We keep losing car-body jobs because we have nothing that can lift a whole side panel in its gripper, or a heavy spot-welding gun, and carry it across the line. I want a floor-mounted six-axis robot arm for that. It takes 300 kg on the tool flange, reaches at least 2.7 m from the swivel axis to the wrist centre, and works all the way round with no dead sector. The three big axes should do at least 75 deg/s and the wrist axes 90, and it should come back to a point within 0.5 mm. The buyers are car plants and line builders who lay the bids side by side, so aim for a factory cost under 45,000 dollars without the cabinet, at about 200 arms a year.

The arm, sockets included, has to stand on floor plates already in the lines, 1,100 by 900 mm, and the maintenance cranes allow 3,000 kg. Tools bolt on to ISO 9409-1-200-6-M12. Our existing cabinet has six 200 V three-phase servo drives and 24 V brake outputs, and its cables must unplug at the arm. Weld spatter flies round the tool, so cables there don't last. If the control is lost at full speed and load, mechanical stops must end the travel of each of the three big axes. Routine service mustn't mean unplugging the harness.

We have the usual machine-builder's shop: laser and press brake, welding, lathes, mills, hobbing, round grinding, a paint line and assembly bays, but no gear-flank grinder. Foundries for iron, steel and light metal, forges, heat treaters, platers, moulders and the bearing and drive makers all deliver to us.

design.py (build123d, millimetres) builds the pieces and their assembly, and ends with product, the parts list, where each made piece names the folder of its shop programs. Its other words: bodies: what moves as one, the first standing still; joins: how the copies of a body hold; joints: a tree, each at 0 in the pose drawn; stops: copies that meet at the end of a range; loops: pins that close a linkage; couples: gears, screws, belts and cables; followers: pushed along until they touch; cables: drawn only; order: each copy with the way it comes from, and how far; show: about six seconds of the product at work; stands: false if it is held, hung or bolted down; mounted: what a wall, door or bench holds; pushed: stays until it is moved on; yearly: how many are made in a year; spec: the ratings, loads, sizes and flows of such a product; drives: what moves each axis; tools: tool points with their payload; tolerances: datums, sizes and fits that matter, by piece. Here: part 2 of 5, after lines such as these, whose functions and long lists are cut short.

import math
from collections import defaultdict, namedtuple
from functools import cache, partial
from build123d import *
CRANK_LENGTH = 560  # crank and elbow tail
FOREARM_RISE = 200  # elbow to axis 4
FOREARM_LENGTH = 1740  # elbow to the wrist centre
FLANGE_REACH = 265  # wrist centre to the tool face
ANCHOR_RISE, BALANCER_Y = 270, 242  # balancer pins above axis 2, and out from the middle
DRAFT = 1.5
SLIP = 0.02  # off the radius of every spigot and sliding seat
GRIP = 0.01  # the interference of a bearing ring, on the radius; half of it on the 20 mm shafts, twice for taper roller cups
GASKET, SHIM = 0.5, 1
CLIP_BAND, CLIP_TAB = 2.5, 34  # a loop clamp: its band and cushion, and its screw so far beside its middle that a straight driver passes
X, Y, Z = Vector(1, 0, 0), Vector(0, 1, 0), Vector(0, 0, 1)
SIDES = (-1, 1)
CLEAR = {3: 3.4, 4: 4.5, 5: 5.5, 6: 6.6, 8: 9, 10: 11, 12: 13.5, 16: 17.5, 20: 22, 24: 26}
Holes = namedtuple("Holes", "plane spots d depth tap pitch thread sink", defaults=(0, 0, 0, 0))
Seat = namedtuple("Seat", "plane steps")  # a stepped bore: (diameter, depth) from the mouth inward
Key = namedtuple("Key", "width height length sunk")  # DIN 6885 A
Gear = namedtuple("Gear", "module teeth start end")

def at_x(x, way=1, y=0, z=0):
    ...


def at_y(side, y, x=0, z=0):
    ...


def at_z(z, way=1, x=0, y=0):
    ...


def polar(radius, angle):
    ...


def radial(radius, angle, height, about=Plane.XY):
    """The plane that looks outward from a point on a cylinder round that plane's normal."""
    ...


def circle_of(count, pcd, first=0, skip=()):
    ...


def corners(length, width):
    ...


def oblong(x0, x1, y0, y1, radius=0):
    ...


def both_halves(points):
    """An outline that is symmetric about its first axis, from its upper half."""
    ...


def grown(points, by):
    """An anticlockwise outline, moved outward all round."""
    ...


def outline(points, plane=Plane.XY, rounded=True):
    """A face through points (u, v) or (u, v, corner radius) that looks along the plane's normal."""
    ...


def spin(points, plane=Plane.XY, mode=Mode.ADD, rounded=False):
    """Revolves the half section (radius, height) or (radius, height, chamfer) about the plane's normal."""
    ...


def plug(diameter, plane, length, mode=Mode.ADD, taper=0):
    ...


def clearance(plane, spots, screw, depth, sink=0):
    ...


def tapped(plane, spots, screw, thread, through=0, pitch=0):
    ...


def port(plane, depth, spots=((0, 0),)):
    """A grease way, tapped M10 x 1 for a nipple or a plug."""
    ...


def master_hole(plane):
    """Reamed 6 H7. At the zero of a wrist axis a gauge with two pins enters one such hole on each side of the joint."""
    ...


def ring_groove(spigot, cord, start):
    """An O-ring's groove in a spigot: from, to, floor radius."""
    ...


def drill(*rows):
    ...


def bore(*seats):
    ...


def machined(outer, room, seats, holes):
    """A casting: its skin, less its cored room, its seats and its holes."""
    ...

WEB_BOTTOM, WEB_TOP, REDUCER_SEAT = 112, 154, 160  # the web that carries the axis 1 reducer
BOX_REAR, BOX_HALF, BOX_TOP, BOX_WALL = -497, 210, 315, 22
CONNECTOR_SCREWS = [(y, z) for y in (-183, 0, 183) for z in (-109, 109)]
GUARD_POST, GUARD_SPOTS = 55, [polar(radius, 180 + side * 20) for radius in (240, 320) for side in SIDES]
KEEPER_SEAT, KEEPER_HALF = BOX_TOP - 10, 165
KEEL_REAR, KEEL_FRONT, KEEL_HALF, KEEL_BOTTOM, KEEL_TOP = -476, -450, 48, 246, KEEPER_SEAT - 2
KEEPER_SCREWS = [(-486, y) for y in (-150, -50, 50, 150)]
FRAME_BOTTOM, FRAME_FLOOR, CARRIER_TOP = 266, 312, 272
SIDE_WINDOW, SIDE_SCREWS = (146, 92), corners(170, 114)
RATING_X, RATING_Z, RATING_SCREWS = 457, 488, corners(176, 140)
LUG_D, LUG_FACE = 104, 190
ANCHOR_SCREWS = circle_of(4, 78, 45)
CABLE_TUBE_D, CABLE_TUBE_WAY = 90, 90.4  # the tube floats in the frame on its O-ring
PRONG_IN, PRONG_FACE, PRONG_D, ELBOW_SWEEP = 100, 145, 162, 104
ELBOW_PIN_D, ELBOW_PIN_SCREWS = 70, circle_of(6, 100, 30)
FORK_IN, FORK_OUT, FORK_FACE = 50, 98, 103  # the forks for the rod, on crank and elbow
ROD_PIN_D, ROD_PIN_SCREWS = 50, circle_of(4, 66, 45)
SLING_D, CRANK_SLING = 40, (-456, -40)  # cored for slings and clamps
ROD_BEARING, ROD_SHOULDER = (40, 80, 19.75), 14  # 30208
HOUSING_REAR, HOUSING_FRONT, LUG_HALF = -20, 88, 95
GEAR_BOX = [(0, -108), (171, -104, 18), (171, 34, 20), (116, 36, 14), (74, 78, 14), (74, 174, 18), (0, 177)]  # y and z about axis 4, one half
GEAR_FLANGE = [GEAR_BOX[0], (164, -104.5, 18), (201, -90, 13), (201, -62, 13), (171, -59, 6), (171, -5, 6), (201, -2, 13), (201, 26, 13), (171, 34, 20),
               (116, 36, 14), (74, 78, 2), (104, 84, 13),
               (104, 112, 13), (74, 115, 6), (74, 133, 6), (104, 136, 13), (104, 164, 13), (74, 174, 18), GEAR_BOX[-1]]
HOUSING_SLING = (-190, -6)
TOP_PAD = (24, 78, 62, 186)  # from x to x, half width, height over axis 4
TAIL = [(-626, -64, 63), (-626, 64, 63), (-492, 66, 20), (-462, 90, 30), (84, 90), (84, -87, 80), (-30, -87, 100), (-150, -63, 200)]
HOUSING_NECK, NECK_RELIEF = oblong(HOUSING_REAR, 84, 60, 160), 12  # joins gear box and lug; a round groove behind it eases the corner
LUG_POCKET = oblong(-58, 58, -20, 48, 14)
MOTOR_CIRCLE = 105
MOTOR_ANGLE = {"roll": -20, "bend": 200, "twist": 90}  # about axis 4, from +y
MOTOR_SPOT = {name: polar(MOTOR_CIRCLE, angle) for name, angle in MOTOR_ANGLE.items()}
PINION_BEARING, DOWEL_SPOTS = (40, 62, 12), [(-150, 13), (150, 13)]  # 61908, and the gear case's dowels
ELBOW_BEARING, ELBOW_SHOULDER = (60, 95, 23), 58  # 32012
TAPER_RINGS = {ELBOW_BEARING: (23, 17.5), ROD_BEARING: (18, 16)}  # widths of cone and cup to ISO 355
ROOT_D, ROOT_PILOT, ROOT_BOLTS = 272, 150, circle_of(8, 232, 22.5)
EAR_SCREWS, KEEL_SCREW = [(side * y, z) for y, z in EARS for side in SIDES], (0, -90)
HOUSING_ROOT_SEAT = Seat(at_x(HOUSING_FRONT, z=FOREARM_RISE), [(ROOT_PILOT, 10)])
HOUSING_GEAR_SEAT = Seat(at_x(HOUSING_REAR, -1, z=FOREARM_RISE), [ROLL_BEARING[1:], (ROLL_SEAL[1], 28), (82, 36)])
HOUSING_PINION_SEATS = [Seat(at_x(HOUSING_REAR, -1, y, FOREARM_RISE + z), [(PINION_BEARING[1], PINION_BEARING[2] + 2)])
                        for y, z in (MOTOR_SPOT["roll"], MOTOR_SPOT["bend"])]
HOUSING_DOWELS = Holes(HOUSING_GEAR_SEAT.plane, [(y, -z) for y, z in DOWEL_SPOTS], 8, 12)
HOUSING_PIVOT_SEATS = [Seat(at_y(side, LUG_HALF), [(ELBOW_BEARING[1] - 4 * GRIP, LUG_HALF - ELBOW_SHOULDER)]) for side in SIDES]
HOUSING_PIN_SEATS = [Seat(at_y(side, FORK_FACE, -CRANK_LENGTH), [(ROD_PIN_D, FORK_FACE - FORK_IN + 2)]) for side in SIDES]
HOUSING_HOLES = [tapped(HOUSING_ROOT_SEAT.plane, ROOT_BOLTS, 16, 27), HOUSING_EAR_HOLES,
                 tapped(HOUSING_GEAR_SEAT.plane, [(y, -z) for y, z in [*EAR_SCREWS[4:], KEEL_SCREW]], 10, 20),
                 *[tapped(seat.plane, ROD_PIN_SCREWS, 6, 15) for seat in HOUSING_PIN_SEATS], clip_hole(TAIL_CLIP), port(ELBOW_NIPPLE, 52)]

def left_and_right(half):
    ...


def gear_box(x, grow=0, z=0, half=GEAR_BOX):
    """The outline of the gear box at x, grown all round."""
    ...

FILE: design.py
@cache
def housing_outer():
    with BuildPart() as part:
        with BuildPart() as tail:
            extrude(outline(TAIL, at_y(-1, 0)), LUG_HALF, taper=DRAFT)
            fillet([edge for edge in tail.faces().sort_by(Axis.Y)[0].edges() if edge.center().X < -100], 7)
            extrude(outline(HOUSING_NECK, at_y(-1, 0)), LUG_HALF, taper=DRAFT)
            plug(100, at_y(-1, LUG_HALF - 6, -CRANK_LENGTH), FORK_FACE - LUG_HALF + 6, taper=12)
            mirror(about=Plane.XZ)
        with BuildPart() as lobes:
            extrude(gear_box(HOUSING_REAR, 0, FOREARM_RISE, GEAR_FLANGE), 70)
            extrude(outline(both_halves([(46, 0), (34, 100), (8, 210), (-30, 210)])), 400, mode=Mode.INTERSECT)
        rear, front, half, top = TOP_PAD
        for side in SIDES:
            extrude(outline([(rear - 14, FOREARM_RISE), (HOUSING_FRONT - 3, FOREARM_RISE), (front, FOREARM_RISE + top, 5), (rear, FOREARM_RISE + top, 5)],
                            at_y(-1, 0)), -side * half, taper=DRAFT)
        spin([(0, HOUSING_REAR), (122, HOUSING_REAR), (132, HOUSING_FRONT - 40, 8), (ROOT_D / 2 + 2, HOUSING_FRONT - 34, 3),
              (ROOT_D / 2 + 2, HOUSING_FRONT), (0, HOUSING_FRONT)], at_x(0, z=FOREARM_RISE), rounded=True)
    return part.part


@cache
def housing_room():
    with BuildPart() as part:
        spin([(0, 12), (104, 12, 8), (110, 50, 8), (ROOT_PILOT / 2 - 7, 50), (ROOT_PILOT / 2 - 7, HOUSING_FRONT + 40), (0, HOUSING_FRONT + 40)],
             at_x(0, z=FOREARM_RISE), rounded=True)
        extrude(outline(oblong(-42, 42, 0, 158, 12), at_x(12, z=FOREARM_RISE)), 38)
        plug(2 * NECK_RELIEF, at_y(1, -LUG_HALF - 30, HOUSING_REAR - NECK_RELIEF - 1, 90), 2 * LUG_HALF + 60)
        extrude(outline(LUG_POCKET, at_x(72)), 40)
        plug(84, at_y(1, -LUG_HALF - 30), 2 * LUG_HALF + 60)
        plug(SLING_D, at_y(1, -LUG_HALF - 30, *HOUSING_SLING), 2 * LUG_HALF + 60)
        extrude(outline([(-660, -120), (-92, -120), (-92, 62, 20), (-430, 62, 10), (-430, 120), (-660, 120)], at_y(-1, 0)), FORK_IN, both=True)
    return part.part


def make_elbow_housing():
    return machined(housing_outer(), housing_room(), [HOUSING_ROOT_SEAT, HOUSING_GEAR_SEAT, *HOUSING_PINION_SEATS, *HOUSING_PIVOT_SEATS, *HOUSING_PIN_SEATS],
                    [HOUSING_DOWELS, *HOUSING_HOLES])


# ---------------------------------------------------------------- gear case: origin on axis 4 above the elbow; motor riser: z runs from its foot to the motor
CASE_REAR, CASE_WALL, CASE_JOINT = -135, 26, HOUSING_REAR - GASKET
CASE_ROOM = [(0, -78), (12, -78, 8), (16, -92, 5), (155, -88, 5), (155, 0, 5), (138, 1, 10), (137, 19, 5), (109, 20, 30), (58, 71, 30), (58, 159, 5),
             (0, 161)]  # round the bosses of the keel screw and the dowels
WRIST_MOTOR, WRIST_PILOT, WRIST_SCREWS = 130, 110, circle_of(4, 145, 45)
RISER_LENGTH, RISER_SPIGOT, RISER_BORE, RISER_BEARING = 90, 5, 68, (45, 75, 16)  # 6009
TWIST_BEARING = (35, 55, 10)  # 6907
WAVE_WASHER = (46, 54.5, 0.6, 2)  # bore, outside, sheet and working height: it preloads the three nested gears' bearings
CASE_MOTOR_SEATS = [Seat(at_x(CASE_REAR, -1, *spot), [(WRIST_PILOT, 7), (way, CASE_WALL + 2)]) for spot, way in zip(MOTOR_SPOT.values(), (84, 84, 103))]
CASE_BEARING_SEAT = Seat(at_x(CASE_REAR + CASE_WALL), [(TWIST_BEARING[1], TWIST_BEARING[2] + WAVE_WASHER[3]), (44, 15)])
EAR_FACE = HOUSING_REAR - 18
USER_SCREWS = [(-76, 56), (-92, 40)]
CASE_NIPPLE, CASE_DRAIN = at_z(GEAR_BOX[-1][1] - 1, 1, -60), at_z(-105, -1, -70, 130)
CASE_DOWELS = Holes(at_x(CASE_JOINT), DOWEL_SPOTS, 8, 14)
CASE_HOLES = [clearance(at_x(CASE_JOINT), EAR_SCREWS, 10, CASE_JOINT - EAR_FACE), clearance(at_x(CASE_JOINT), [KEEL_SCREW], 10, CASE_JOINT - CASE_REAR),
              *[tapped(seat.plane, WRIST_SCREWS, 8, 19) for seat in CASE_MOTOR_SEATS],
              tapped(at_x(CASE_REAR, -1), [(y, -z) for y, z in USER_SCREWS], 6, 13), port(CASE_NIPPLE, 20), port(CASE_DRAIN, 20)]
RISER_SEAT = Seat(at_z(RISER_LENGTH), [(WRIST_PILOT, 7)])
RISER_BEARING_SEAT = Seat(at_z(-RISER_SPIGOT, -1), [(RISER_BEARING[1], RISER_BEARING[2] + 1)])
RISER_HOLES = [clearance(at_z(RISER_LENGTH), WRIST_SCREWS, 8, RISER_LENGTH)]


@cache
def gear_case_outer():
    with BuildPart() as part:
        loft([gear_box(CASE_REAR, -2.8), gear_box(CASE_JOINT, -0.2)])
        loft([gear_box(EAR_FACE, -0.4, half=GEAR_FLANGE), gear_box(CASE_JOINT, 0, half=GEAR_FLANGE)])
    return part.part


@cache
def gear_case_room():
    with BuildPart() as part:
        extrude(gear_box(CASE_REAR + CASE_WALL, half=CASE_ROOM), 130)
    return part.part


def make_gear_case():
    return machined(gear_case_outer(), gear_case_room(), [*CASE_MOTOR_SEATS, CASE_BEARING_SEAT], [CASE_DOWELS, *CASE_HOLES])


def make_motor_riser():
    half = WRIST_MOTOR / 2
    with BuildPart() as part:
        extrude(outline(oblong(-half, half, -half, half, 12)), RISER_LENGTH)
        plug(WRIST_PILOT - 2 * SLIP, at_z(0, -1), RISER_SPIGOT)
        plug(RISER_BORE, at_z(0), RISER_LENGTH, Mode.SUBTRACT)
        bore(RISER_SEAT, RISER_BEARING_SEAT)
        drill(*RISER_HOLES)
    return part.part


# ---------------------------------------------------------------- forearm: origin on axis 4 above the elbow
ROOT_END, COLLAR_D, COLLAR_FLANGE, FOREARM_END = 116, 280, 1350, 1375
FOREARM_SKIN = [(103, ROOT_END + 6, 5), (97, 400, 20), (106, 416, 8), (105, 432, 8), (98, 470, 60), (98, 606, 20), (108, 622, 8), (107, 638, 8),
                (97, 690, 60), (95, 1036, 60), (102, 1076, 8), (101, 1092, 6), (87, 1100, 8), (86, COLLAR_FLANGE - 10, 12)]
FOREARM_ROOM = [(62, 40), (62, 126, 30), (82, 170, 30), (80, 1040, 60), (70, 1100, 60), (70, FOREARM_END + 50)]
RIB, RIB_END, SIDE_RIBS = 12, 385, (-76, -20, 20, 76)
COLLAR_PILOT, COLLAR_BOLTS = 160, circle_of(16, 262, 11.25)
BELLY, BELLY_SCREWS = at_z(-108, -1, 725), [(x, y) for x in (-110, 0, 110) for y in (-42, 42)]  # the pad for the user's equipment
FOREARM_SEAT = Seat(at_x(FOREARM_END), [(COLLAR_PILOT, 20)])
FOREARM_HOLES = [clearance(at_x(HOUSING_FRONT, -1), ROOT_BOLTS, 16, ROOT_END - HOUSING_FRONT), tapped(at_x(FOREARM_END), COLLAR_BOLTS, 8, 18),
                 tapped(BELLY, BELLY_SCREWS, 10, 16)]


@cache
def forearm_outer():
    spigot = HOUSING_FRONT - 8
    with BuildPart() as part:
        spin([(0, spigot), (ROOT_PILOT / 2 - SLIP, spigot), (ROOT_PILOT / 2 - SLIP, HOUSING_FRONT), (ROOT_D / 2, HOUSING_FRONT), (ROOT_D / 2, ROOT_END, 3),
              (FOREARM_SKIN[0][0], ROOT_END, 1),
              *FOREARM_SKIN[1:], (COLLAR_D / 2, COLLAR_FLANGE - 2, 6), (COLLAR_D / 2, FOREARM_END), (0, FOREARM_END)], at_x(0), rounded=True)
        with BuildPart() as ribs:
            for z in SIDE_RIBS:
                extrude(outline([(-140, z - RIB / 2 + 1), (0, z - RIB / 2 - 2), (140, z - RIB / 2 + 1), (140, z + RIB / 2 - 1), (0, z + RIB / 2 + 2),
                                 (-140, z + RIB / 2 - 1)], at_x(ROOT_END - 4)), RIB_END - ROOT_END)
            extrude(outline(oblong(-RIB / 2 - 1, RIB / 2 + 1, -140, 140), at_x(ROOT_END - 4)), RIB_END - ROOT_END)
            spin([(0, ROOT_END - 4), (ROOT_D / 2 - 5, ROOT_END - 4), (ROOT_D / 2 - 7, ROOT_END + 40), (94, RIB_END - 6), (0, RIB_END - 6)], at_x(0),
                 Mode.INTERSECT)
        extrude(outline(oblong(-132, 132, -58, 58, 12), BELLY), -50, taper=-4)
    return part.part


@cache
def forearm_room():
    with BuildPart() as part:
        spin([(0, FOREARM_ROOM[0][1]), *FOREARM_ROOM, (0, FOREARM_ROOM[-1][1])], at_x(0), rounded=True)
    return part.part


def make_forearm():
    return machined(forearm_outer(), forearm_room(), [FOREARM_SEAT], FOREARM_HOLES)


# ---------------------------------------------------------------- wrist body and tilt housing: origin at the wrist centre
BODY_REAR, BODY_FLANGE, BODY_FLANGE_D, BODY_SPIGOT = -253, -228, 240, 182
NECK_D, HEAD_D, HEAD_HALF = 124, 152, 66
BODY_PCD = 204
BODY_BOLTS = circle_of(24, BODY_PCD, 7.5)
CARTRIDGE_D, CARTRIDGE_SEAT, CARTRIDGE_SCREWS = 96, -230, circle_of(4, 112, 45)
# At a friction of 0.15 the 13 bolts of axis 5 hold 4,600 N m, for a peak of 3,500. Two dowels stand where the neck leaves no depth for a thread
BEND_CARRIER_PCD, OUTPUT_DOWEL = 124, (10, 24)
BEND_CARRIER_BOLTS, BEND_DOWELS = circle_of(16, BEND_CARRIER_PCD, skip=(7, 8, 9)), [polar(BEND_CARRIER_PCD / 2, 180 + side * 22.5) for side in SIDES]
SLEEVE_D, TRUNNION_SCREWS = 56, circle_of(4, 80, 45)
BODY_NECK_SEAT = Seat(at_x(BODY_REAR - 5, -1), [(132, CARTRIDGE_SEAT - BODY_REAR + 5), (CARTRIDGE_D, 138)])
BODY_HEAD_SEATS = [Seat(at_y(-1, HEAD_HALF), [(CARTRIDGE_D, 40)]), Seat(at_y(1, HEAD_HALF), [(SLEEVE_D, 28)])]
BODY_HOLES = [clearance(at_x(BODY_REAR, -1), BODY_BOLTS, 8, BODY_FLANGE - BODY_REAR), tapped(at_x(CARTRIDGE_SEAT, -1), CARTRIDGE_SCREWS, 6, 13),
              tapped(BODY_HEAD_SEATS[0].plane, BEND_CARRIER_BOLTS, 10, 22), tapped(BODY_HEAD_SEATS[1].plane, TRUNNION_SCREWS, 6, 13)]
BODY_PORTS = [port(at_z(side * (HEAD_D / 2 + 1), side), 30) for side in SIDES]
BODY_DOWELS = Holes(BODY_HEAD_SEATS[0].plane, BEND_DOWELS, OUTPUT_DOWEL[0], OUTPUT_DOWEL[1] / 2)
# The grease of axis 4 goes in at the collar, through the reducer, and out between two of the flange's bolts to a plug in its rim
ROLL_DRAIN, ROLL_DRAIN_X = -30, -240
BODY_DRAIN_HOLES = [port(radial(BODY_FLANGE_D / 2, ROLL_DRAIN, ROLL_DRAIN_X, at_x(0)), 22),
                    Holes(at_x(BODY_REAR, -1), [polar(BODY_PCD / 2, -ROLL_DRAIN)], 5, ROLL_DRAIN_X - BODY_REAR)]
BODY_MASTER_HOLES = [master_hole(at_y(1, BODY_FLANGE_D / 2, -240)), master_hole(at_z(-HEAD_D / 2 - 1, -1, y=50))]  # for axes 4 and 5


@cache
def wrist_body_outer():
    with BuildPart() as part:
        spin([(0, BODY_REAR - 5), (BODY_SPIGOT / 2 - SLIP, BODY_REAR - 5), (BODY_SPIGOT / 2 - SLIP, BODY_REAR), (BODY_FLANGE_D / 2, BODY_REAR),
              (BODY_FLANGE_D / 2, BODY_FLANGE), (92, BODY_FLANGE),
              (88, -212, 16), (NECK_D / 2, -176, 30), (NECK_D / 2, 0), (0, 0)], at_x(0), rounded=True)
        for side in SIDES:
            plug(HEAD_D + 2, at_y(side, 0), HEAD_HALF, taper=1.2)
    return part.part


@cache
def wrist_body_room():
    with BuildPart() as part:
        spin([(0, -HEAD_HALF - 30), (44, -HEAD_HALF - 30), (44, -42), (49, -36), (49, 40, 6), (0, 40)], at_y(1, 0), rounded=True)
        spin([(0, -122), (CARTRIDGE_D / 2 + 1.5, -122), (CARTRIDGE_D / 2 + 1.5, -29, 6), (0, -29)], at_x(0), rounded=True)
    return part.part


def make_wrist_body():
    return machined(wrist_body_outer(), wrist_body_room(), [BODY_NECK_SEAT, *BODY_HEAD_SEATS],
                    [*BODY_HOLES, BODY_DOWELS, *BODY_PORTS, *BODY_DRAIN_HOLES, *BODY_MASTER_HOLES])


TILT_IN, RING_D, RING_FACE, CHEEK_FACE = 72, 272, 131, 128
NOSE_D, NOSE_FLANGE_D, NOSE_FLANGE, NOSE_FACE = 198, 226, 142, 162
COVER_PCD = 252
BEND_CASE_BOLTS, COVER_SCREWS, TWIST_CASE_BOLTS = circle_of(12, 216, 15), circle_of(12, COVER_PCD), circle_of(12, 212, 15)
BEND_CASE_Y, GEAR_FLOOR = 98, 95
WRIST_GEAR_TEETH, IDLER_TEETH, SECOND_X = 30, 46, 116  # module 2
IDLER_SPOT = (SECOND_X / 2, math.sqrt((WRIST_GEAR_TEETH + IDLER_TEETH) ** 2 - (SECOND_X / 2) ** 2))
FAR_CHEEK = [(-84, -84, 82), (40, -84, 120), (160, -36, 44), (160, 40, 60), (100, 120, 60), (10, 120, 70), (-84, 50, 80)]  # x and z
GEAR_COVER_SCREWS = [(-74, 0), (-45, -60), (30, -70), (110, -44), (142, 34), (92, 100), (20, 100), (-48, 58)]
TRUNNION_BEARING, TRUNNION_SEAL = (100, 125, 13), (100, 120, 8)  # 6820, and the lip seal that shuts the gear room
TILT_RING_SEAT = Seat(at_y(-1, RING_FACE), [(234, RING_FACE - BEND_CASE_Y), (200, RING_FACE - TILT_IN + 2)])
TILT_GEAR_ROOMS = [Seat(at_y(1, CHEEK_FACE, x, z), [(d, CHEEK_FACE - GEAR_FLOOR)]) for x, z, d in ((0, 0, 132), (*IDLER_SPOT, 102), (SECOND_X, 0, 70))]
TILT_GEAR_SEATS = [Seat(at_y(1, GEAR_FLOOR), [TRUNNION_BEARING[1:], (TRUNNION_SEAL[1], GEAR_FLOOR - TILT_IN + 2)]),
                   Seat(at_y(1, GEAR_FLOOR, SECOND_X), [(SLEEVE_D, 56)]), Seat(at_y(1, GEAR_FLOOR, *IDLER_SPOT), [(14, 3)])]
TILT_NOSE_SEAT = Seat(at_x(NOSE_FACE), [(150, 6)])
TILT_HOLES = [tapped(at_y(-1, BEND_CASE_Y), BEND_CASE_BOLTS, 8, 19), tapped(TILT_RING_SEAT.plane, COVER_SCREWS, 8, 17),
              tapped(TILT_NOSE_SEAT.plane, TWIST_CASE_BOLTS, 6, 13),
              tapped(at_y(1, CHEEK_FACE), [(x, -z) for x, z in GEAR_COVER_SCREWS], 5, 12), tapped(at_y(1, GEAR_FLOOR - 3, *IDLER_SPOT), [(0, 0)], 6, 11)]
MASTER_ANGLE = -60  # about axis 6
TILT_PORTS = [port(radial(RING_D / 2 + 0.5, 105, RING_FACE - 14, at_y(-1, 0)), 21),
              *[port(radial(NOSE_FLANGE_D / 2, angle, NOSE_FACE - 11, at_x(0)), 50) for angle in (60, -90)]]
TILT_MASTER_HOLES = [master_hole(at_z(FAR_CHEEK[0][1], -1, y=100)), master_hole(radial(NOSE_FLANGE_D / 2, MASTER_ANGLE, NOSE_FACE - 9, at_x(0)))]


@cache
def tilt_outer():
    with BuildPart() as part:
        plug(RING_D + 3, at_y(-1, TILT_IN), RING_FACE - TILT_IN, taper=1.4)
        with BuildPart() as shoulders:
            spin([(0, -20), (84, -20), (142, 50, 40), (NOSE_D / 2 + 2, NOSE_FLANGE - 6), (0, NOSE_FLANGE - 6)], at_x(0), rounded=True)
            keel, half = NOSE_D / 2 + 4, CHEEK_FACE - 10
            extrude(outline([(0, -keel), (half, 14 - keel), (half, 200), (-half, 200), (-half, 14 - keel)], at_x(-50)), 250, mode=Mode.INTERSECT)
        extrude(outline([(x, -z, r) for x, z, r in FAR_CHEEK], at_y(1, TILT_IN)), CHEEK_FACE - TILT_IN, taper=1.2)
        spin([(0, 60), (NOSE_D / 2 + 2, 60), (NOSE_D / 2 + 2, NOSE_FLANGE - 6), (NOSE_FLANGE_D / 2, NOSE_FLANGE + 2, 3), (NOSE_FLANGE_D / 2, NOSE_FACE),
              (0, NOSE_FACE)], at_x(0), rounded=True)
    return part.part


@cache
def tilt_room():
    sweep, reach = 180 - 120, NECK_D / 2 + 3  # the neck lies so far from the nose at the ends of axis 5
    corner = reach / math.sin(math.radians(sweep))
    with BuildPart() as part:
        extrude(outline(both_halves([(corner, 0), (corner + 150 / math.tan(math.radians(sweep)), 150), (-160, 150)]), at_y(-1, 0)), TILT_IN, both=True)
        plug(HEAD_D + 8, at_y(1, -TILT_IN), 2 * TILT_IN)
        with BuildPart() as chamber:
            spin([(0, 100), (24, 100, 4), (66, 140, 10), (66, NOSE_FACE + 30), (0, NOSE_FACE + 30)], at_x(0), rounded=True)
            plug(SLEEVE_D + 18, at_y(1, 42, SECOND_X), 60, Mode.SUBTRACT)
            plug(54, at_y(1, 0, SECOND_X), 42)
    return part.part


def make_tilt_housing():
    with BuildPart() as part:
        add(machined(tilt_outer(), tilt_room(), [TILT_RING_SEAT, TILT_NOSE_SEAT], []))
        for room in TILT_GEAR_ROOMS:
            plug(room.steps[0][0], room.plane, -room.steps[0][1], Mode.SUBTRACT)
        bore(*TILT_GEAR_SEATS)
        drill(*TILT_HOLES, *TILT_PORTS, *TILT_MASTER_HOLES)
    return part.part


# ---------------------------------------------------------------- keys and teeth
MAIN_KEY, LONG_KEY, SHORT_KEY = Key(10, 8, 56, 5), Key(8, 7, 40, 4), Key(8, 7, 22, 4)
TWIST_KEY, SMALL_KEY = Key(6, 6, 40, 3.5), Key(6, 6, 16, 3.5)
KEY_PLAY, KEY_SLIDE, BACKLASH = 0.3, 0.03, 0.15
# No quench follows the cutting of the teeth: they are finish-hobbed to ISO 1328 grade 7 on the ground bore, in 42CrMo4 that comes tempered to 30 HRC.
# The flanks bear 330 to 570 MPa at rated torque and 900 at most at peak; that steel lasts at 770, and at 1,000 once it is gas-nitrided (520 C, 0.3 deep),


def keyway_top(shaft, key):
    return shaft / 2 + key.height - key.sunk + KEY_PLAY


def hub_keyway(shaft, key, start, end):
    half = (key.width + KEY_SLIDE) / 2
    extrude(outline(oblong(0, keyway_top(shaft, key), -half, half), at_z(start)), end - start, mode=Mode.SUBTRACT)


def key_place(shaft, key, middle):
    """Where a key lies in a shaft along z."""
    return Plane((shaft / 2 - key.sunk, 0, middle), x_dir=Z, z_dir=X)


def shaft_keyway(shaft, key, middle):
    with BuildSketch(key_place(shaft, key, middle)) as slot:
        SlotOverall(key.length, key.width)
    extrude(slot.sketch, key.height, mode=Mode.SUBTRACT)


def tip(gear):
    return gear.module * (gear.teeth / 2 + 1)


def flank(module, teeth):
    """Radius and half angle of an involute tooth gap, from the root to beyond the tip."""
    pressure, pitch = math.radians(20), module * teeth / 2
    base, root, top = pitch * math.cos(pressure), pitch - 1.25 * module, pitch + 1.1 * module
    middle = (math.pi * module + BACKLASH) / 4 / pitch - math.tan(pressure) + pressure
    start = max(base, root)
    points = [(r, math.degrees(middle + math.tan(math.acos(base / r)) - math.acos(base / r))) for r in (start, 0.55 * start + 0.45 * top, top)]
    return [(root, points[0][1])] * (root < base) + points

def flank_edges(points):
    """The arc that follows the involute, and the radial line below its base circle if there is one."""
    return [Edge.make_three_point_arc(*points[-3:])] + [Edge.make_line(*points[:2])] * (len(points) > 3)


def cut_teeth(gear):
    """Spur teeth, one of them on +x."""
    points, step, edges = flank(gear.module, gear.teeth), 360 / gear.teeth, []
    for k in range(gear.teeth):
        rising, falling, following = ([Vector(*polar(r, (k + place) * step + way * a)) for r, a in points] for place, way in ((-0.5, 1), (0.5, -1), (0.5, 1)))
        edges += [*flank_edges(rising), Edge.make_line(rising[-1], falling[-1]), *flank_edges(falling), Edge.make_line(falling[0], following[0])]
    waste = Face(Wire.make_circle(tip(gear) + 2 * gear.module), [Wire(edges)])
    extrude(Pos(0, 0, gear.start) * waste, gear.end - gear.start, dir=Z, mode=Mode.SUBTRACT)


def turned(section, holes=(), gear=None, keyway=None):
    with BuildPart() as part:
        spin(section)
        drill(*holes)
        if gear:
            cut_teeth(gear)
        if keyway:
            hub_keyway(*keyway)
    return part.part


# ---------------------------------------------------------------- pins, from the face that their flange lies on
JOURNAL_D, EYE_WIDTH = 50, 60
EYE_IN, EYE_OUT = BALANCER_Y - EYE_WIDTH / 2, BALANCER_Y + EYE_WIDTH / 2 + 0.5
# Each pair of taper roller bearings is set to 0.03 of preload by shim rings, which are chosen in steps of 0.025 after measuring
ROD_PIN_SHOULDER, ELBOW_BUSH_NOSE = ROD_SHOULDER + ROD_BEARING[2] + SHIM - FORK_FACE, ELBOW_SHOULDER + ELBOW_BEARING[2] - PRONG_FACE
ROD_PIN = [(0, -88), (ROD_BEARING[0] / 2 + GRIP, -88, 1), (ROD_BEARING[0] / 2 + GRIP, ROD_PIN_SHOULDER), (ROD_PIN_D / 2 - SLIP, ROD_PIN_SHOULDER, 1),
           (ROD_PIN_D / 2 - SLIP, 0),
           (42, 0, 0.5), (42, 10, 1.5), (24, 10), (24, 14, 1.5), (0, 14)]
ROD_PIN_HOLES = [clearance(at_z(10), ROD_PIN_SCREWS, 6, 10, 6)]
# One pin runs through the elbow and carries both balancers; its nuts clamp bushes, cones, shim and spacer and tie the prongs together
ELBOW_BORE, ELBOW_FLANGE, ELBOW_CONE = ELBOW_BEARING[0] / 2, 18, ELBOW_SHOULDER + ELBOW_BEARING[2] - TAPER_RINGS[ELBOW_BEARING][0]
ELBOW_THREAD = (2, PRONG_FACE + 15, PRONG_FACE + 33)  # M60: pitch, from, to
ELBOW_PIN = both_halves([(0, EYE_OUT), (JOURNAL_D / 2 - SLIP, EYE_OUT, 1), (JOURNAL_D / 2 - SLIP, EYE_IN), (28.5, EYE_IN, 0.5), (28.5, ELBOW_THREAD[2]),
                         (ELBOW_BORE - SLIP, ELBOW_THREAD[2], 1)])
ELBOW_PIN_HOLES = [tapped(at_z(side * EYE_OUT, side), [(0, 0)], 10, 23) for side in SIDES]
ELBOW_BUSH = [(ELBOW_BORE, ELBOW_BUSH_NOSE, 0.5), (ELBOW_PIN_D / 2 - SLIP, ELBOW_BUSH_NOSE, 1), (ELBOW_PIN_D / 2 - SLIP, 0), (62, 0, 0.5),
              (62, ELBOW_FLANGE, 1.5), (ELBOW_BORE, ELBOW_FLANGE, 0.8)]
ELBOW_BUSH_HOLES = [clearance(at_z(ELBOW_FLANGE), ELBOW_PIN_SCREWS, 10, ELBOW_FLANGE)]
CONE_ABUTMENT, CAGE_ROOM = 67, 5  # what bears on the small end of a 32012 cone is no wider over this length, to clear the cage
SPACER_START = SHIM - ELBOW_CONE
ELBOW_SPACER = [(ELBOW_BORE + 0.1, SPACER_START, 1), (CONE_ABUTMENT / 2, SPACER_START, 0.3), (CONE_ABUTMENT / 2, SPACER_START + CAGE_ROOM),
                (37, SPACER_START + CAGE_ROOM, 0.5), (37, ELBOW_CONE - CAGE_ROOM, 0.5), (CONE_ABUTMENT / 2, ELBOW_CONE - CAGE_ROOM),
                (CONE_ABUTMENT / 2, ELBOW_CONE, 0.3), (ELBOW_BORE + 0.1, ELBOW_CONE, 1)]
BALANCER_PIN = [(0, -22), (20 - SLIP, -22, 1), (20 - SLIP, 0), (51, 0, 0.5), (51, 18, 1), (29, 18), (29, EYE_IN - LUG_FACE, 0.5),
                (JOURNAL_D / 2 - SLIP, EYE_IN - LUG_FACE), (JOURNAL_D / 2 - SLIP, EYE_OUT - LUG_FACE, 1), (0, EYE_OUT - LUG_FACE)]
BALANCER_PIN_HOLES = [clearance(at_z(18), ANCHOR_SCREWS, 10, 18, 10.5), tapped(at_z(EYE_OUT - LUG_FACE), [(0, 0)], 10, 23)]
PIN_CAP, EYE_CAP = ([(0, 0), (radius, 0, 0.5), (radius, 16, 3), (0, 16)] for radius in (33, 58))
PIN_CAP_HOLES = [clearance(at_z(16), [(0, 0)], 10, 16, 10.5)]
EYE_CAP_HOLES = [*PIN_CAP_HOLES, tapped(at_z(16), circle_of(2, 90, -55), 6, 8)]


def make_rod_pin():
    return turned(ROD_PIN, ROD_PIN_HOLES)


def make_elbow_pin():
    return turned(ELBOW_PIN, ELBOW_PIN_HOLES)


def make_elbow_bush():
    return turned(ELBOW_BUSH, ELBOW_BUSH_HOLES)


def make_elbow_spacer():
    return turned(ELBOW_SPACER)


def make_balancer_pin():
    return turned(BALANCER_PIN, BALANCER_PIN_HOLES)


def make_pin_cap():
    return turned(PIN_CAP, PIN_CAP_HOLES)


def make_eye_cap():
    return turned(EYE_CAP, EYE_CAP_HOLES)


# ---------------------------------------------------------------- axis 1 gears and cable tube
CARRIER_BOTTOM, CENTRE_GEAR_Z, TUBE_GROOVES = 76, 240, [(z - 2, z + 2, 42.7) for z in (290, 140)]  # from, to, floor radius
MAIN_SHAFT, MAIN_SHOULDER, MAIN_TIP, MAIN_KEY_AT = 35, 8, 79, 46
CENTRE_TEETH, SWIVEL_TEETH = Gear(2.5, 112, 0, 28), Gear(2.5, 24, 52, 82)
CENTRE_SCREWS, TUBE_SCREWS = circle_of(6, 132), circle_of(4, 112, 45)
CENTRE_GEAR = [(55, 0, 0.8), (tip(CENTRE_TEETH), 0, 1), (tip(CENTRE_TEETH), CENTRE_TEETH.end, 1), (55, CENTRE_TEETH.end, 0.8)]
CENTRE_GEAR_HOLES = [clearance(at_z(CENTRE_TEETH.end), CENTRE_SCREWS, 8, CENTRE_TEETH.end, 9)]
SWIVEL_PINION = [(MAIN_SHAFT / 2, MAIN_SHOULDER, 0.8), (26, MAIN_SHOULDER, 1), (26, SWIVEL_TEETH.start), (tip(SWIVEL_TEETH), SWIVEL_TEETH.start, 1),
                 (tip(SWIVEL_TEETH), SWIVEL_TEETH.end, 1), (MAIN_SHAFT / 2, SWIVEL_TEETH.end, 0.8)]
SWIVEL_PINION_KEYWAY = (MAIN_SHAFT, MAIN_KEY, MAIN_SHOULDER, SWIVEL_TEETH.end)
TUBE_R = CABLE_TUBE_D / 2 - SLIP
CABLE_TUBE = [(40, CARRIER_BOTTOM - 10, 3), (65, CARRIER_BOTTOM - 10, 0.5), (65, CARRIER_BOTTOM, 0.5), (TUBE_R, CARRIER_BOTTOM),
              (TUBE_R, FRAME_FLOOR + 6, 1.5), (40, FRAME_FLOOR + 6, 1.5)]
CABLE_TUBE_HOLES = [clearance(at_z(CARRIER_BOTTOM), TUBE_SCREWS, 6, 10)]


def grooved(section, holes, *grooves):
    with BuildPart() as part:
        spin(section)
        for start, end, floor in grooves:
            spin(oblong(floor, floor + 3, start, end), mode=Mode.SUBTRACT)
        drill(*holes)
    return part.part


def make_centre_gear():
    return turned(CENTRE_GEAR, CENTRE_GEAR_HOLES, CENTRE_TEETH)


def make_swivel_pinion():
    return turned(SWIVEL_PINION, gear=SWIVEL_TEETH, keyway=SWIVEL_PINION_KEYWAY)


def make_cable_tube():
    return grooved(CABLE_TUBE, CABLE_TUBE_HOLES, *TUBE_GROOVES)


# ---------------------------------------------------------------- gears and shafts in the forearm: z runs along axis 4
WRIST_SHAFT, WRIST_SHOULDER, WRIST_TIP, WRIST_KEY_AT, PINION_FLOOR = 24, 7, 55, 32, 57
ROLL_TUBE, BEND_TUBE, TWIST_BAR = (60, 48), (40, 29), 20
# Two sleeves steady the twist shaft, each on a pair of 61704 that are bonded to it. They ride in the bend shaft's drawn bore on two O-rings, whose squeeze
# stays within 22 and 28% over that bore's scatter. The two shafts whirl at about 3,100 rpm, and the twist shaft runs at 2,430 at most.
STEADY_BEARING, STEADY_AT, STEADY_HALF, STEADY_D, STEADY_RING = (20, 27, 4), (520, 1105), 12, BEND_TUBE[1] - 0.5, (26, 2)
STEADY_SHOULDER = STEADY_HALF - STEADY_BEARING[2]
STEADY_SLEEVE = both_halves([(STEADY_D / 2, STEADY_HALF, 0.2), (STEADY_BEARING[1] / 2, STEADY_HALF, 0.3), (STEADY_BEARING[1] / 2, STEADY_SHOULDER),
                             (11.5, STEADY_SHOULDER)])
STEADY_GROOVES = [(z - 1.4, z + 1.4, STEADY_RING[0] / 2) for z in (4.5, -4.5)]
BEND_BEARING, NECK_BEARING, SMALL_BEARING, IDLER_BEARING = (55, 80, 13), (40, 68, 15), (20, 42, 12), (17, 40, 12)  # 6911, 6008, 6004, 6203
MITRE_BACK = 42  # from a small mitre gear's apex to its back, and to the 6004 behind it
SHAFT_TEETH = {"roll": Gear(2.5, 56, -46, -24), "bend": Gear(2.5, 56, -76, -52), "twist": Gear(2.5, 46, -104, -82)}
MOTOR_FACE = {"roll": CASE_REAR, "bend": CASE_REAR, "twist": CASE_REAR - RISER_LENGTH}
PINION_TEETH = {name: Gear(gear.module, round(2 * MOTOR_CIRCLE / gear.module) - gear.teeth, gear.start - MOTOR_FACE[name], gear.end - MOTOR_FACE[name])
                for name, gear in SHAFT_TEETH.items()}
# Each pinion has a bearing of its own beside its teeth: in the elbow housing's face, or in the riser.
PINION_JOURNAL, RISER_JOURNAL = HOUSING_REAR - CASE_REAR, RISER_LENGTH + RISER_SPIGOT - RISER_BEARING[2]


def pinion_section(name):
    gear, teeth = PINION_TEETH[name], [(tip(PINION_TEETH[name]), z, 1) for z in PINION_TEETH[name][2:]]
    if name == "twist":
        seat, shoulder, end = RISER_BEARING[0] / 2 + GRIP, RISER_JOURNAL + RISER_BEARING[2], gear.end
        outside = [(21, RISER_JOURNAL), (seat, RISER_JOURNAL, 0.5), (seat, shoulder), (26, shoulder), (26, gear.start), *teeth]
    else:
        seat, end = PINION_BEARING[0] / 2 + GRIP, PINION_JOURNAL + PINION_BEARING[2]
        outside = [(21, gear.start), *teeth, (23, gear.end), (23, PINION_JOURNAL), (seat, PINION_JOURNAL), (seat, end, 1)]
    return [(WRIST_SHAFT / 2, WRIST_SHOULDER, 0.5), (21, WRIST_SHOULDER, 1), *outside, (16, end, 0.8), (16, PINION_FLOOR), (WRIST_SHAFT / 2, PINION_FLOOR)]


PINION = {name: pinion_section(name) for name in MOTOR_ANGLE}
PINION_KEYWAY = (WRIST_SHAFT, LONG_KEY, WRIST_SHOULDER, PINION_FLOOR)
GEAR_TIP, TWIST_TIP, CASE_FLOOR = tip(SHAFT_TEETH["roll"]), tip(SHAFT_TEETH["twist"]), CASE_REAR + CASE_WALL
TWIST_END = CASE_FLOOR - TWIST_BEARING[2]
ROLL_GEAR = [(30, 20, 1), (37.5 + GRIP, 20, 1.5), (37.5 + GRIP, HOUSING_REAR), (41.5, HOUSING_REAR), (41.5, -24), (GEAR_TIP, -24, 1), (GEAR_TIP, -46, 1),
             (40, -46, 0.8), (40, -33), (36, -33), (36, -31), (28, -31), (28, -29), (30, -29)]
BEND_GEAR = [(20, -33, 1), (27.5 + GRIP, -33, 1), (27.5 + GRIP, -46), (31, -46), (31, -52), (GEAR_TIP, -52, 1), (GEAR_TIP, -76, 1), (27.5, -76, 0.8),
             (27.5, -66), (24, -66), (24, -64), (20, -64)]
TWIST_GEAR = [(10, -66, 1), (17.5 + GRIP, -66, 1), (17.5 + GRIP, -76), (20.5, -76), (20.5, -82), (TWIST_TIP, -82, 1), (TWIST_TIP, -104, 1), (20.5, -104),
              (20.5, CASE_FLOOR), (17.5 + GRIP, CASE_FLOOR), (17.5 + GRIP, TWIST_END, 1), (10, TWIST_END, 1)]
GEAR_KEYWAY = {"roll": (ROLL_TUBE[0], LONG_KEY, -31, 20), "bend": (BEND_TUBE[0], SHORT_KEY, -64, -33), "twist": (TWIST_BAR, TWIST_KEY, TWIST_END, -66)}
ROLL_REDUCER_X = 1400
# The shafts are ground to slide in their gears. A seat is the length at the front that takes bearings and a mitre gear; it is over size by over.
SHAFT_LEAD = 0.4
# A 6004 locates the twist shaft both ways. An end screw clamps mitre gear and inner ring against a collar that is pinned to the shaft, and the outer ring
# lies between a ledge and a circlip in the bend mitre pinion.
Circlip = namedtuple("Circlip", "groove slot thickness lug back hole gap")
BORE_CLIP = Circlip(44.5, 1.85, 1.75, 5.9, 4.1, 2.5, 7.1)  # DIN 472 42
TWIST_NOSE, TWIST_SHOULDER = FOREARM_LENGTH - 19, FOREARM_LENGTH - MITRE_BACK - SMALL_BEARING[2]
SHAFT_COLLAR_D, SHAFT_COLLAR_WIDTH, COLLAR_PIN = 26, 14, (5, 24)
SHAFT_COLLAR = [(radius, z, 0.4) for radius, z, _ in oblong(TWIST_BAR / 2, SHAFT_COLLAR_D / 2, TWIST_SHOULDER - SHAFT_COLLAR_WIDTH, TWIST_SHOULDER)]
COLLAR_PIN_HOLE = Holes(at_y(1, SHAFT_COLLAR_D / 2, z=TWIST_SHOULDER - SHAFT_COLLAR_WIDTH / 2), [(0, 0)], COLLAR_PIN[0], SHAFT_COLLAR_D)
LongShaft = namedtuple("LongShaft", "outside inside start end under seat over keys mouth holes", defaults=(0, ()))  # mouth: the lead-in at the front of the bore
LONG_SHAFTS = {"roll": LongShaft(*ROLL_TUBE, -28.5, ROLL_REDUCER_X + 39.5, 0.04, 0, 0, [(LONG_KEY, -4), (LONG_KEY, ROLL_REDUCER_X + 12)]),
               "bend": LongShaft(*BEND_TUBE, -62, FOREARM_LENGTH - 55, 0.02, 190, 2 * GRIP, [(SHORT_KEY, -47), (SHORT_KEY, FOREARM_LENGTH - 68)], 1),
               "twist": LongShaft(TWIST_BAR, 0, TWIST_END + 1, TWIST_NOSE, 0.04, TWIST_NOSE - TWIST_SHOULDER, GRIP,
                                  [(TWIST_KEY, -94), (SMALL_KEY, FOREARM_LENGTH - 31)], 0, [tapped(at_z(TWIST_NOSE), [(0, 0)], 6, 14), COLLAR_PIN_HOLE])}


def pinion(name):
    return turned(PINION[name], gear=PINION_TEETH[name], keyway=PINION_KEYWAY)


def make_roll_pinion():
    return pinion("roll")


def make_bend_pinion():
    return pinion("bend")


def make_twist_pinion():
    return pinion("twist")


def make_roll_gear():
    return turned(ROLL_GEAR, gear=SHAFT_TEETH["roll"], keyway=GEAR_KEYWAY["roll"])


def make_bend_gear():
    return turned(BEND_GEAR, gear=SHAFT_TEETH["bend"], keyway=GEAR_KEYWAY["bend"])


def make_twist_gear():
    return turned(TWIST_GEAR, gear=SHAFT_TEETH["twist"], keyway=GEAR_KEYWAY["twist"])


def long_shaft(shaft):
    body, seat, step = (shaft.outside - shaft.under) / 2, (shaft.outside + shaft.over) / 2, shaft.end - shaft.seat
    front = [(body, step), (seat, step), (seat, shaft.end, SHAFT_LEAD)] if shaft.seat else [(body, shaft.end, SHAFT_LEAD)]
    with BuildPart() as part:
        spin([(shaft.inside / 2, shaft.start), (body, shaft.start, SHAFT_LEAD), *front, (shaft.inside / 2, shaft.end, shaft.mouth)])
        drill(*shaft.holes)
        for key, middle in shaft.keys:
            shaft_keyway(shaft.outside, key, middle)
    return part.part


def make_roll_shaft():
    return long_shaft(LONG_SHAFTS["roll"])


def make_bend_shaft():
    return long_shaft(LONG_SHAFTS["bend"])


def make_twist_shaft():
    return long_shaft(LONG_SHAFTS["twist"])


def make_shaft_collar():
    return turned(SHAFT_COLLAR, [COLLAR_PIN_HOLE])


def make_steady_sleeve():
    return grooved(STEADY_SLEEVE, (), *STEADY_GROOVES)


# ---------------------------------------------------------------- roll collar: z runs along axis 4
COLLAR_BACK, COLLAR_LEDGE, COLLAR_END, COLLAR_SLEEVE_D = FOREARM_END - 6, 1440, 1484, 244
ROLL_CARRIER_D, ROLL_CARRIER_BOLTS, COLLAR_SEAL = 180, circle_of(8, 120), (72, 90, 8)
ROLL_COLLAR = [(45, COLLAR_BACK, 0.8), (COLLAR_PILOT / 2 - SLIP, COLLAR_BACK, 1), (COLLAR_PILOT / 2 - SLIP, FOREARM_END), (COLLAR_D / 2, FOREARM_END, 0.5),
               (COLLAR_D / 2, COLLAR_LEDGE, 1),
               (COLLAR_SLEEVE_D / 2, COLLAR_LEDGE), (COLLAR_SLEEVE_D / 2, COLLAR_END, 1.5), (113, COLLAR_END, 0.8), (113, ROLL_REDUCER_X + 4),
               (ROLL_CARRIER_D / 2, ROLL_REDUCER_X + 4, 0.8),
               (ROLL_CARRIER_D / 2, ROLL_REDUCER_X), (45, ROLL_REDUCER_X, 0.8)]
ROLL_COLLAR_HOLES = [clearance(at_z(FOREARM_END, -1), COLLAR_BOLTS, 8, COLLAR_LEDGE - FOREARM_END),
                     clearance(at_z(COLLAR_BACK, -1), ROLL_CARRIER_BOLTS, 12, ROLL_REDUCER_X - COLLAR_BACK)]
COLLAR_INLET = port(radial(COLLAR_D / 2, 67.5, ROLL_REDUCER_X - 10), 97)
COLLAR_MASTER_HOLE = master_hole(radial(COLLAR_D / 2, 0, COLLAR_LEDGE - 15))


def make_roll_collar():
    return turned(ROLL_COLLAR, [*ROLL_COLLAR_HOLES, COLLAR_INLET, COLLAR_MASTER_HOLE])


# ---------------------------------------------------------------- inside the wrist: z runs from the wrist centre
CARTRIDGE_FRONT, CARTRIDGE_REAR, SLEEVE_TOP = -80, CARTRIDGE_SEAT - 10, GEAR_FLOOR + 3
NECK_SEAT, SMALL_SEAT = NECK_BEARING[1] / 2, SMALL_BEARING[1] / 2
NECK_CARTRIDGE = [(NECK_SEAT, CARTRIDGE_FRONT, 0.8), (CARTRIDGE_D / 2 - SLIP, CARTRIDGE_FRONT, 1.5), (CARTRIDGE_D / 2 - SLIP, CARTRIDGE_SEAT),
                  (64, CARTRIDGE_SEAT, 0.5), (64, CARTRIDGE_REAR, 0.5),
                  (NECK_SEAT, CARTRIDGE_REAR, 0.8), (NECK_SEAT, CARTRIDGE_REAR + NECK_BEARING[2]), (30, CARTRIDGE_REAR + NECK_BEARING[2]),
                  (30, CARTRIDGE_FRONT - NECK_BEARING[2]), (NECK_SEAT, CARTRIDGE_FRONT - NECK_BEARING[2])]
CARTRIDGE_GROOVE, TRUNNION_GROOVE = ring_groove(CARTRIDGE_D, 2.5, CARTRIDGE_SEAT + 6), ring_groove(SLEEVE_D, 2.5, HEAD_HALF - 8)
NECK_CARTRIDGE_HOLES = [clearance(at_z(CARTRIDGE_REAR, -1), CARTRIDGE_SCREWS, 6, 10)]
# A collar on each cross shaft spaces the inner rings, so that the end screw clamps no balls; the outer rings have 0.1 of play between their shoulders.
CROSS_COLLAR = (MITRE_BACK + SMALL_BEARING[2], SLEEVE_TOP - SMALL_BEARING[2])
TRUNNION_SEAT, TRUNNION_SHOULDER, SLEEVE_PRESS = TRUNNION_BEARING[0] / 2 + GRIP, GEAR_FLOOR - TRUNNION_BEARING[2], 0.03


def sleeve_bore(seat):
    low, high = CROSS_COLLAR[0] + 0.05, CROSS_COLLAR[1] - 0.05
    return [(seat, SLEEVE_TOP, 0.6), (seat, high), (18, high), (18, low), (seat, low), (seat, MITRE_BACK, 0.6)]


TRUNNION = [(SLEEVE_D / 2 - SLIP, MITRE_BACK, 1), (SLEEVE_D / 2 - SLIP, HEAD_HALF), (TRUNNION_SEAT, HEAD_HALF, 0.5),
            (TRUNNION_SEAT, SLEEVE_TOP, 1.5), *sleeve_bore(SMALL_SEAT)]
TRUNNION_HOLES = [clearance(at_z(SLEEVE_TOP), TRUNNION_SCREWS, 6, SLEEVE_TOP - HEAD_HALF, 7)]
BEARING_SLEEVE = [(SLEEVE_D / 2 + SLEEVE_PRESS, MITRE_BACK, 1), (SLEEVE_D / 2 + SLEEVE_PRESS, GEAR_FLOOR), (31, GEAR_FLOOR), (31, SLEEVE_TOP, 0.5),
                  *sleeve_bore(SMALL_SEAT + GRIP)]  # bored over size by what it closes when it is pressed in
WRIST_TEETH, IDLER_GEAR_TEETH = (Gear(2, teeth, SLEEVE_TOP + 2, SLEEVE_TOP + 18) for teeth in (WRIST_GEAR_TEETH, IDLER_TEETH))
CROSS_SEAT = (TWIST_BAR + GRIP) / 2
CROSS_SHAFT = [(0, 19), (CROSS_SEAT, 19, 0.8), (CROSS_SEAT, CROSS_COLLAR[0]), (12.5, CROSS_COLLAR[0], 0.3), (12.5, CROSS_COLLAR[1], 0.3),
               (CROSS_SEAT, CROSS_COLLAR[1]), (CROSS_SEAT, WRIST_TEETH.end - 0.5, 0.8), (0, WRIST_TEETH.end - 0.5)]
CROSS_SHAFT_HOLES, CROSS_KEYS = [tapped(at_z(WRIST_TEETH.end - 0.5), [(0, 0)], 6, 13)], (31, SLEEVE_TOP + 8.5)
WRIST_GEAR = [(10, SLEEVE_TOP, 0.5), (13.5, SLEEVE_TOP), (13.5, WRIST_TEETH.start), (tip(WRIST_TEETH), WRIST_TEETH.start, 0.5),
              (tip(WRIST_TEETH), WRIST_TEETH.end, 0.5), (10, WRIST_TEETH.end, 0.5)]
WRIST_GEAR_KEYWAY = (TWIST_BAR, SMALL_KEY, SLEEVE_TOP, WRIST_TEETH.end)
IDLER_SEAT = WRIST_TEETH.start + 2
IDLER = [(17.5, WRIST_TEETH.start), (tip(IDLER_GEAR_TEETH), WRIST_TEETH.start, 0.5), (tip(IDLER_GEAR_TEETH), WRIST_TEETH.end, 0.5),
         (20 - GRIP, WRIST_TEETH.end, 0.6), (20 - GRIP, IDLER_SEAT), (17.5, IDLER_SEAT)]
IDLER_POST = [(0, GEAR_FLOOR - 2.5), (7 - SLIP, GEAR_FLOOR - 2.5, 0.5), (7 - SLIP, GEAR_FLOOR), (11, GEAR_FLOOR), (11, IDLER_SEAT), (8.5, IDLER_SEAT),
              (8.5, IDLER_SEAT + 11.5, 0.5), (0, IDLER_SEAT + 11.5)]
IDLER_POST_HOLES = [clearance(at_z(IDLER_SEAT + 11.5), [(0, 0)], 6, 21)]


def make_neck_cartridge():
    return grooved(NECK_CARTRIDGE, NECK_CARTRIDGE_HOLES, CARTRIDGE_GROOVE)


def make_trunnion():
    return grooved(TRUNNION, TRUNNION_HOLES, TRUNNION_GROOVE)


def make_bearing_sleeve():
    return turned(BEARING_SLEEVE)


def make_cross_shaft():
    with BuildPart() as part:
        spin(CROSS_SHAFT)
        drill(*CROSS_SHAFT_HOLES)
        for middle in CROSS_KEYS:
            shaft_keyway(TWIST_BAR, SMALL_KEY, middle)
    return part.part


def make_wrist_gear():
    return turned(WRIST_GEAR, gear=WRIST_TEETH, keyway=WRIST_GEAR_KEYWAY)


def make_idler():
    return turned(IDLER, gear=IDLER_GEAR_TEETH)


def make_idler_post():
    return turned(IDLER_POST, IDLER_POST_HOLES)


# ---------------------------------------------------------------- wrist covers and tool flange
COVER_TOP, COVER_GROOVE = RING_FACE + 9, (RING_FACE - 5, RING_FACE - 2.3, 115.45)
WRIST_COVER = [(0, RING_FACE - 7), (117 - SLIP, RING_FACE - 7, 0.8), (117 - SLIP, RING_FACE), (RING_D / 2, RING_FACE, 0.5), (RING_D / 2, COVER_TOP, 1.5),
               (110, COVER_TOP), (108, COVER_TOP + 2), (0, COVER_TOP + 2)]
WRIST_COVER_HOLES = [clearance(at_z(COVER_TOP), COVER_SCREWS, 8, 9, 3), tapped(at_z(COVER_TOP), circle_of(2, COVER_PCD, 15), 6, 9, 9),
                     Holes(at_z(COVER_TOP + 2), [(0, 0)], 5, 3)]  # its screws, two threads to jack it off, and the mark of axis 5
GEAR_COVER = 6
TOOL_SEAT, TOOL_D, TOOL_PCD, TOOL_PILOT, TOOL_RIM, TOOL_RECESS = 228, 234, 200, 125, 15, 8  # holes and pilot to ISO 9409-1-200-6-M12
# At a friction of 0.15 the flange's 12 screws hold 3,430 N m, for a peak of 2,200; two dowels fix its pin hole to the reducer
TWIST_CARRIER_D, TOOL_SCREWS, TOOL_DOWELS = 160, circle_of(12, 100, 15), circle_of(2, 136)
TOOL_FLANGE = [(20, TOOL_SEAT, 0.5), (TWIST_CARRIER_D / 2, TOOL_SEAT), (TWIST_CARRIER_D / 2, TOOL_SEAT - 3, 0.5), (91, TOOL_SEAT - 3, 1),
               (91, FLANGE_REACH - TOOL_RIM), (TOOL_D / 2, FLANGE_REACH - TOOL_RIM, 1),
               (TOOL_D / 2, FLANGE_REACH, 1), (TOOL_PILOT / 2, FLANGE_REACH, 0.8), (TOOL_PILOT / 2, FLANGE_REACH - TOOL_RECESS),
               (20, FLANGE_REACH - TOOL_RECESS, 0.5)]
TOOL_FLANGE_HOLES = [clearance(at_z(FLANGE_REACH - TOOL_RECESS), TOOL_SCREWS, 10, FLANGE_REACH - TOOL_RECESS - TOOL_SEAT, 11),
                     tapped(at_z(FLANGE_REACH), circle_of(6, TOOL_PCD), 12, TOOL_RIM, TOOL_RIM)]
TOOL_PIN_HOLE = Holes(at_z(FLANGE_REACH), [(0, TOOL_PCD / 2)], 12, TOOL_RIM)
DOWEL_DEPTH = OUTPUT_DOWEL[1] / 2 + 1
TOOL_DOWEL_HOLES = Holes(at_z(TOOL_SEAT, -1), TOOL_DOWELS, OUTPUT_DOWEL[0], DOWEL_DEPTH)
TOOL_MASTER_HOLE = master_hole(radial(91, MASTER_ANGLE, TOOL_SEAT + 10))


def make_wrist_cover():
    return grooved(WRIST_COVER, WRIST_COVER_HOLES, COVER_GROOVE)


def make_tool_flange():
    return turned(TOOL_FLANGE, [*TOOL_FLANGE_HOLES, TOOL_PIN_HOLE, TOOL_DOWEL_HOLES, TOOL_MASTER_HOLE])


# ---------------------------------------------------------------- plates and the battery board
Plate = namedtuple("Plate", "rim thickness holes windows tapped ticks", defaults=((), (), ()))
# Three sockets for power and the last for signals. They are 57 wide over their levers, which swing out to 194 in all
SOCKET_SPOTS = [(y, z) for z in (-76, -4) for y in (-100, 100)]
SOCKET_CUT, SOCKET_SCREWS = (112, 35), corners(130, 32)  # size 24B industrial sockets
SOCKET_DEPTH, USER_SOCKET_THREAD = 18, 14
BOARD, BOARD_RISE, BOARD_SCREWS, STANDOFF = (140, 56, 1.6), 66, corners(130, 46), 10
HATCH_WINDOW, HATCH_SCREWS = (146, 62), corners(162, 52)  # the board comes out on a hatch of its own, while the harness stays plugged in
CELL_ROW, CELL_PLUS, CELL_FIXINGS = 8, 6, ((2.75, 5.995), (49.23, -5.995))  # two AA holders, and their fixing holes from the plus pin
SIDE_PLATE = Plate(oblong(-95, 95, -67, 67, 5), 3, [(CLEAR[6], SIDE_SCREWS)])
RATING_PLATE = Plate(oblong(-96, 96, -79, 79, 4), 2, [(CLEAR[5], RATING_SCREWS)])
TICK = 0.3  # width and depth
INDEX_PLATE = Plate(oblong(-22, 22, -8, 8, 1.5), 2, [], ticks=[(4 * k, 7 if k % 5 == 0 else 4) for k in range(-5, 6)])  # about a degree apart: place, half length
USER_SOCKETS = {"Signal socket": ((-104, 128), 25), "Bus socket": ((-140, 76), 20)}  # place and thread
USER_PLATE = Plate([(-67, 31, 3), (-67, 166, 8), (-116, 166, 24), (-170, 86, 24), (-170, 31, 8)], 4, [(CLEAR[6], USER_SCREWS)], (),
                   [tapped(at_z(4), [spot], size, 4, 4, pitch=1.5) for spot, size in USER_SOCKETS.values()])
COVER_NIPPLE, COVER_DRAIN = (IDLER_SPOT[0], -85), (0, 52)
COVER_PLATE = Plate([(x, -z, r) for x, z, r in FAR_CHEEK], GEAR_COVER, [(CLEAR[5], [(x, -z) for x, z in GEAR_COVER_SCREWS])], (),
                    [port(at_z(GEAR_COVER), GEAR_COVER, [COVER_NIPPLE, COVER_DRAIN])])
COVER_GASKET = COVER_PLATE._replace(thickness=GASKET, windows=[[(x, -z, r) for x, z, r in grown(FAR_CHEEK, -26)]], tapped=())
CASE_GASKET = Plate(left_and_right(GEAR_FLANGE), GASKET, [(CLEAR[10], [*EAR_SCREWS, KEEL_SCREW]), (8.5, DOWEL_SPOTS)], [left_and_right(CASE_ROOM)])
STOP_KEEPER = Plate(oblong(BOX_REAR + 2, KEEL_FRONT - 2, -KEEPER_HALF, KEEPER_HALF, 5), 4, [(CLEAR[6], KEEPER_SCREWS)])
GUARD_TOP, GUARD_CLIPS = WEB_BOTTOM - GUARD_POST, {"Power clamp": (-200, -32), "Signal clamp": (-200, 32)}
CABLE_GUARD = Plate(both_halves([(-90, 70, 10), (-312, 124, 10)]), 4, [(CLEAR[6], GUARD_SPOTS)], (),
                    [tapped(at_z(4), [(x, y + math.copysign(CLIP_TAB, y)) for x, y in GUARD_CLIPS.values()], 6, 4, 4)])
CONNECTOR_WINDOWS = [*((spot, SOCKET_CUT) for spot in SOCKET_SPOTS), ((0, BOARD_RISE), HATCH_WINDOW)]
CONNECTOR_PLATE = Plate(oblong(-194, 194, -120, 120, 8), 3, [(CLEAR[6], CONNECTOR_SCREWS)],
                        [oblong(y - length / 2, y + length / 2, -z - width / 2, -z + width / 2, 2) for (y, z), (length, width) in CONNECTOR_WINDOWS],
                        [tapped(at_z(3), [(y + u, v - z) for y, z in SOCKET_SPOTS for u, v in SOCKET_SCREWS], 4, 3, 3),
                         tapped(at_z(3), [(u, v - BOARD_RISE) for u, v in HATCH_SCREWS], 4, 3, 3)])
BATTERY_HATCH = Plate(oblong(-88, 88, -36, 36, 5), 3, [(CLEAR[4], HATCH_SCREWS)], (), [tapped(at_z(3), BOARD_SCREWS, 3, 3, 3)])

def plate(shape):
    with BuildPart() as part:
        with BuildSketch():
            add(outline(shape.rim))
            for diameter, spots in shape.holes:
                with Locations(*spots):
                    Circle(diameter / 2, mode=Mode.SUBTRACT)
            for window in shape.windows:
                add(outline(window), mode=Mode.SUBTRACT)
        extrude(amount=shape.thickness)
        drill(*shape.tapped)
        for x, half in shape.ticks:
            extrude(outline(oblong(x - TICK / 2, x + TICK / 2, -half, half), at_z(shape.thickness)), -TICK, mode=Mode.SUBTRACT)
    return part.part


def make_side_plate():
    return plate(SIDE_PLATE)


def make_rating_plate():
    return plate(RATING_PLATE)


def make_index_plate():
    return plate(INDEX_PLATE)


def make_user_plate():
    return plate(USER_PLATE)


def make_gear_cover():
    return plate(COVER_PLATE)


def make_cover_gasket():
    return plate(COVER_GASKET)


def make_case_gasket():
    return plate(CASE_GASKET)


def make_stop_keeper():  # holds the slide's keel in its groove
    return plate(STOP_KEEPER)


def make_cable_guard():  # keeps the harness from the turning bolt heads under axis 1
    return plate(CABLE_GUARD)
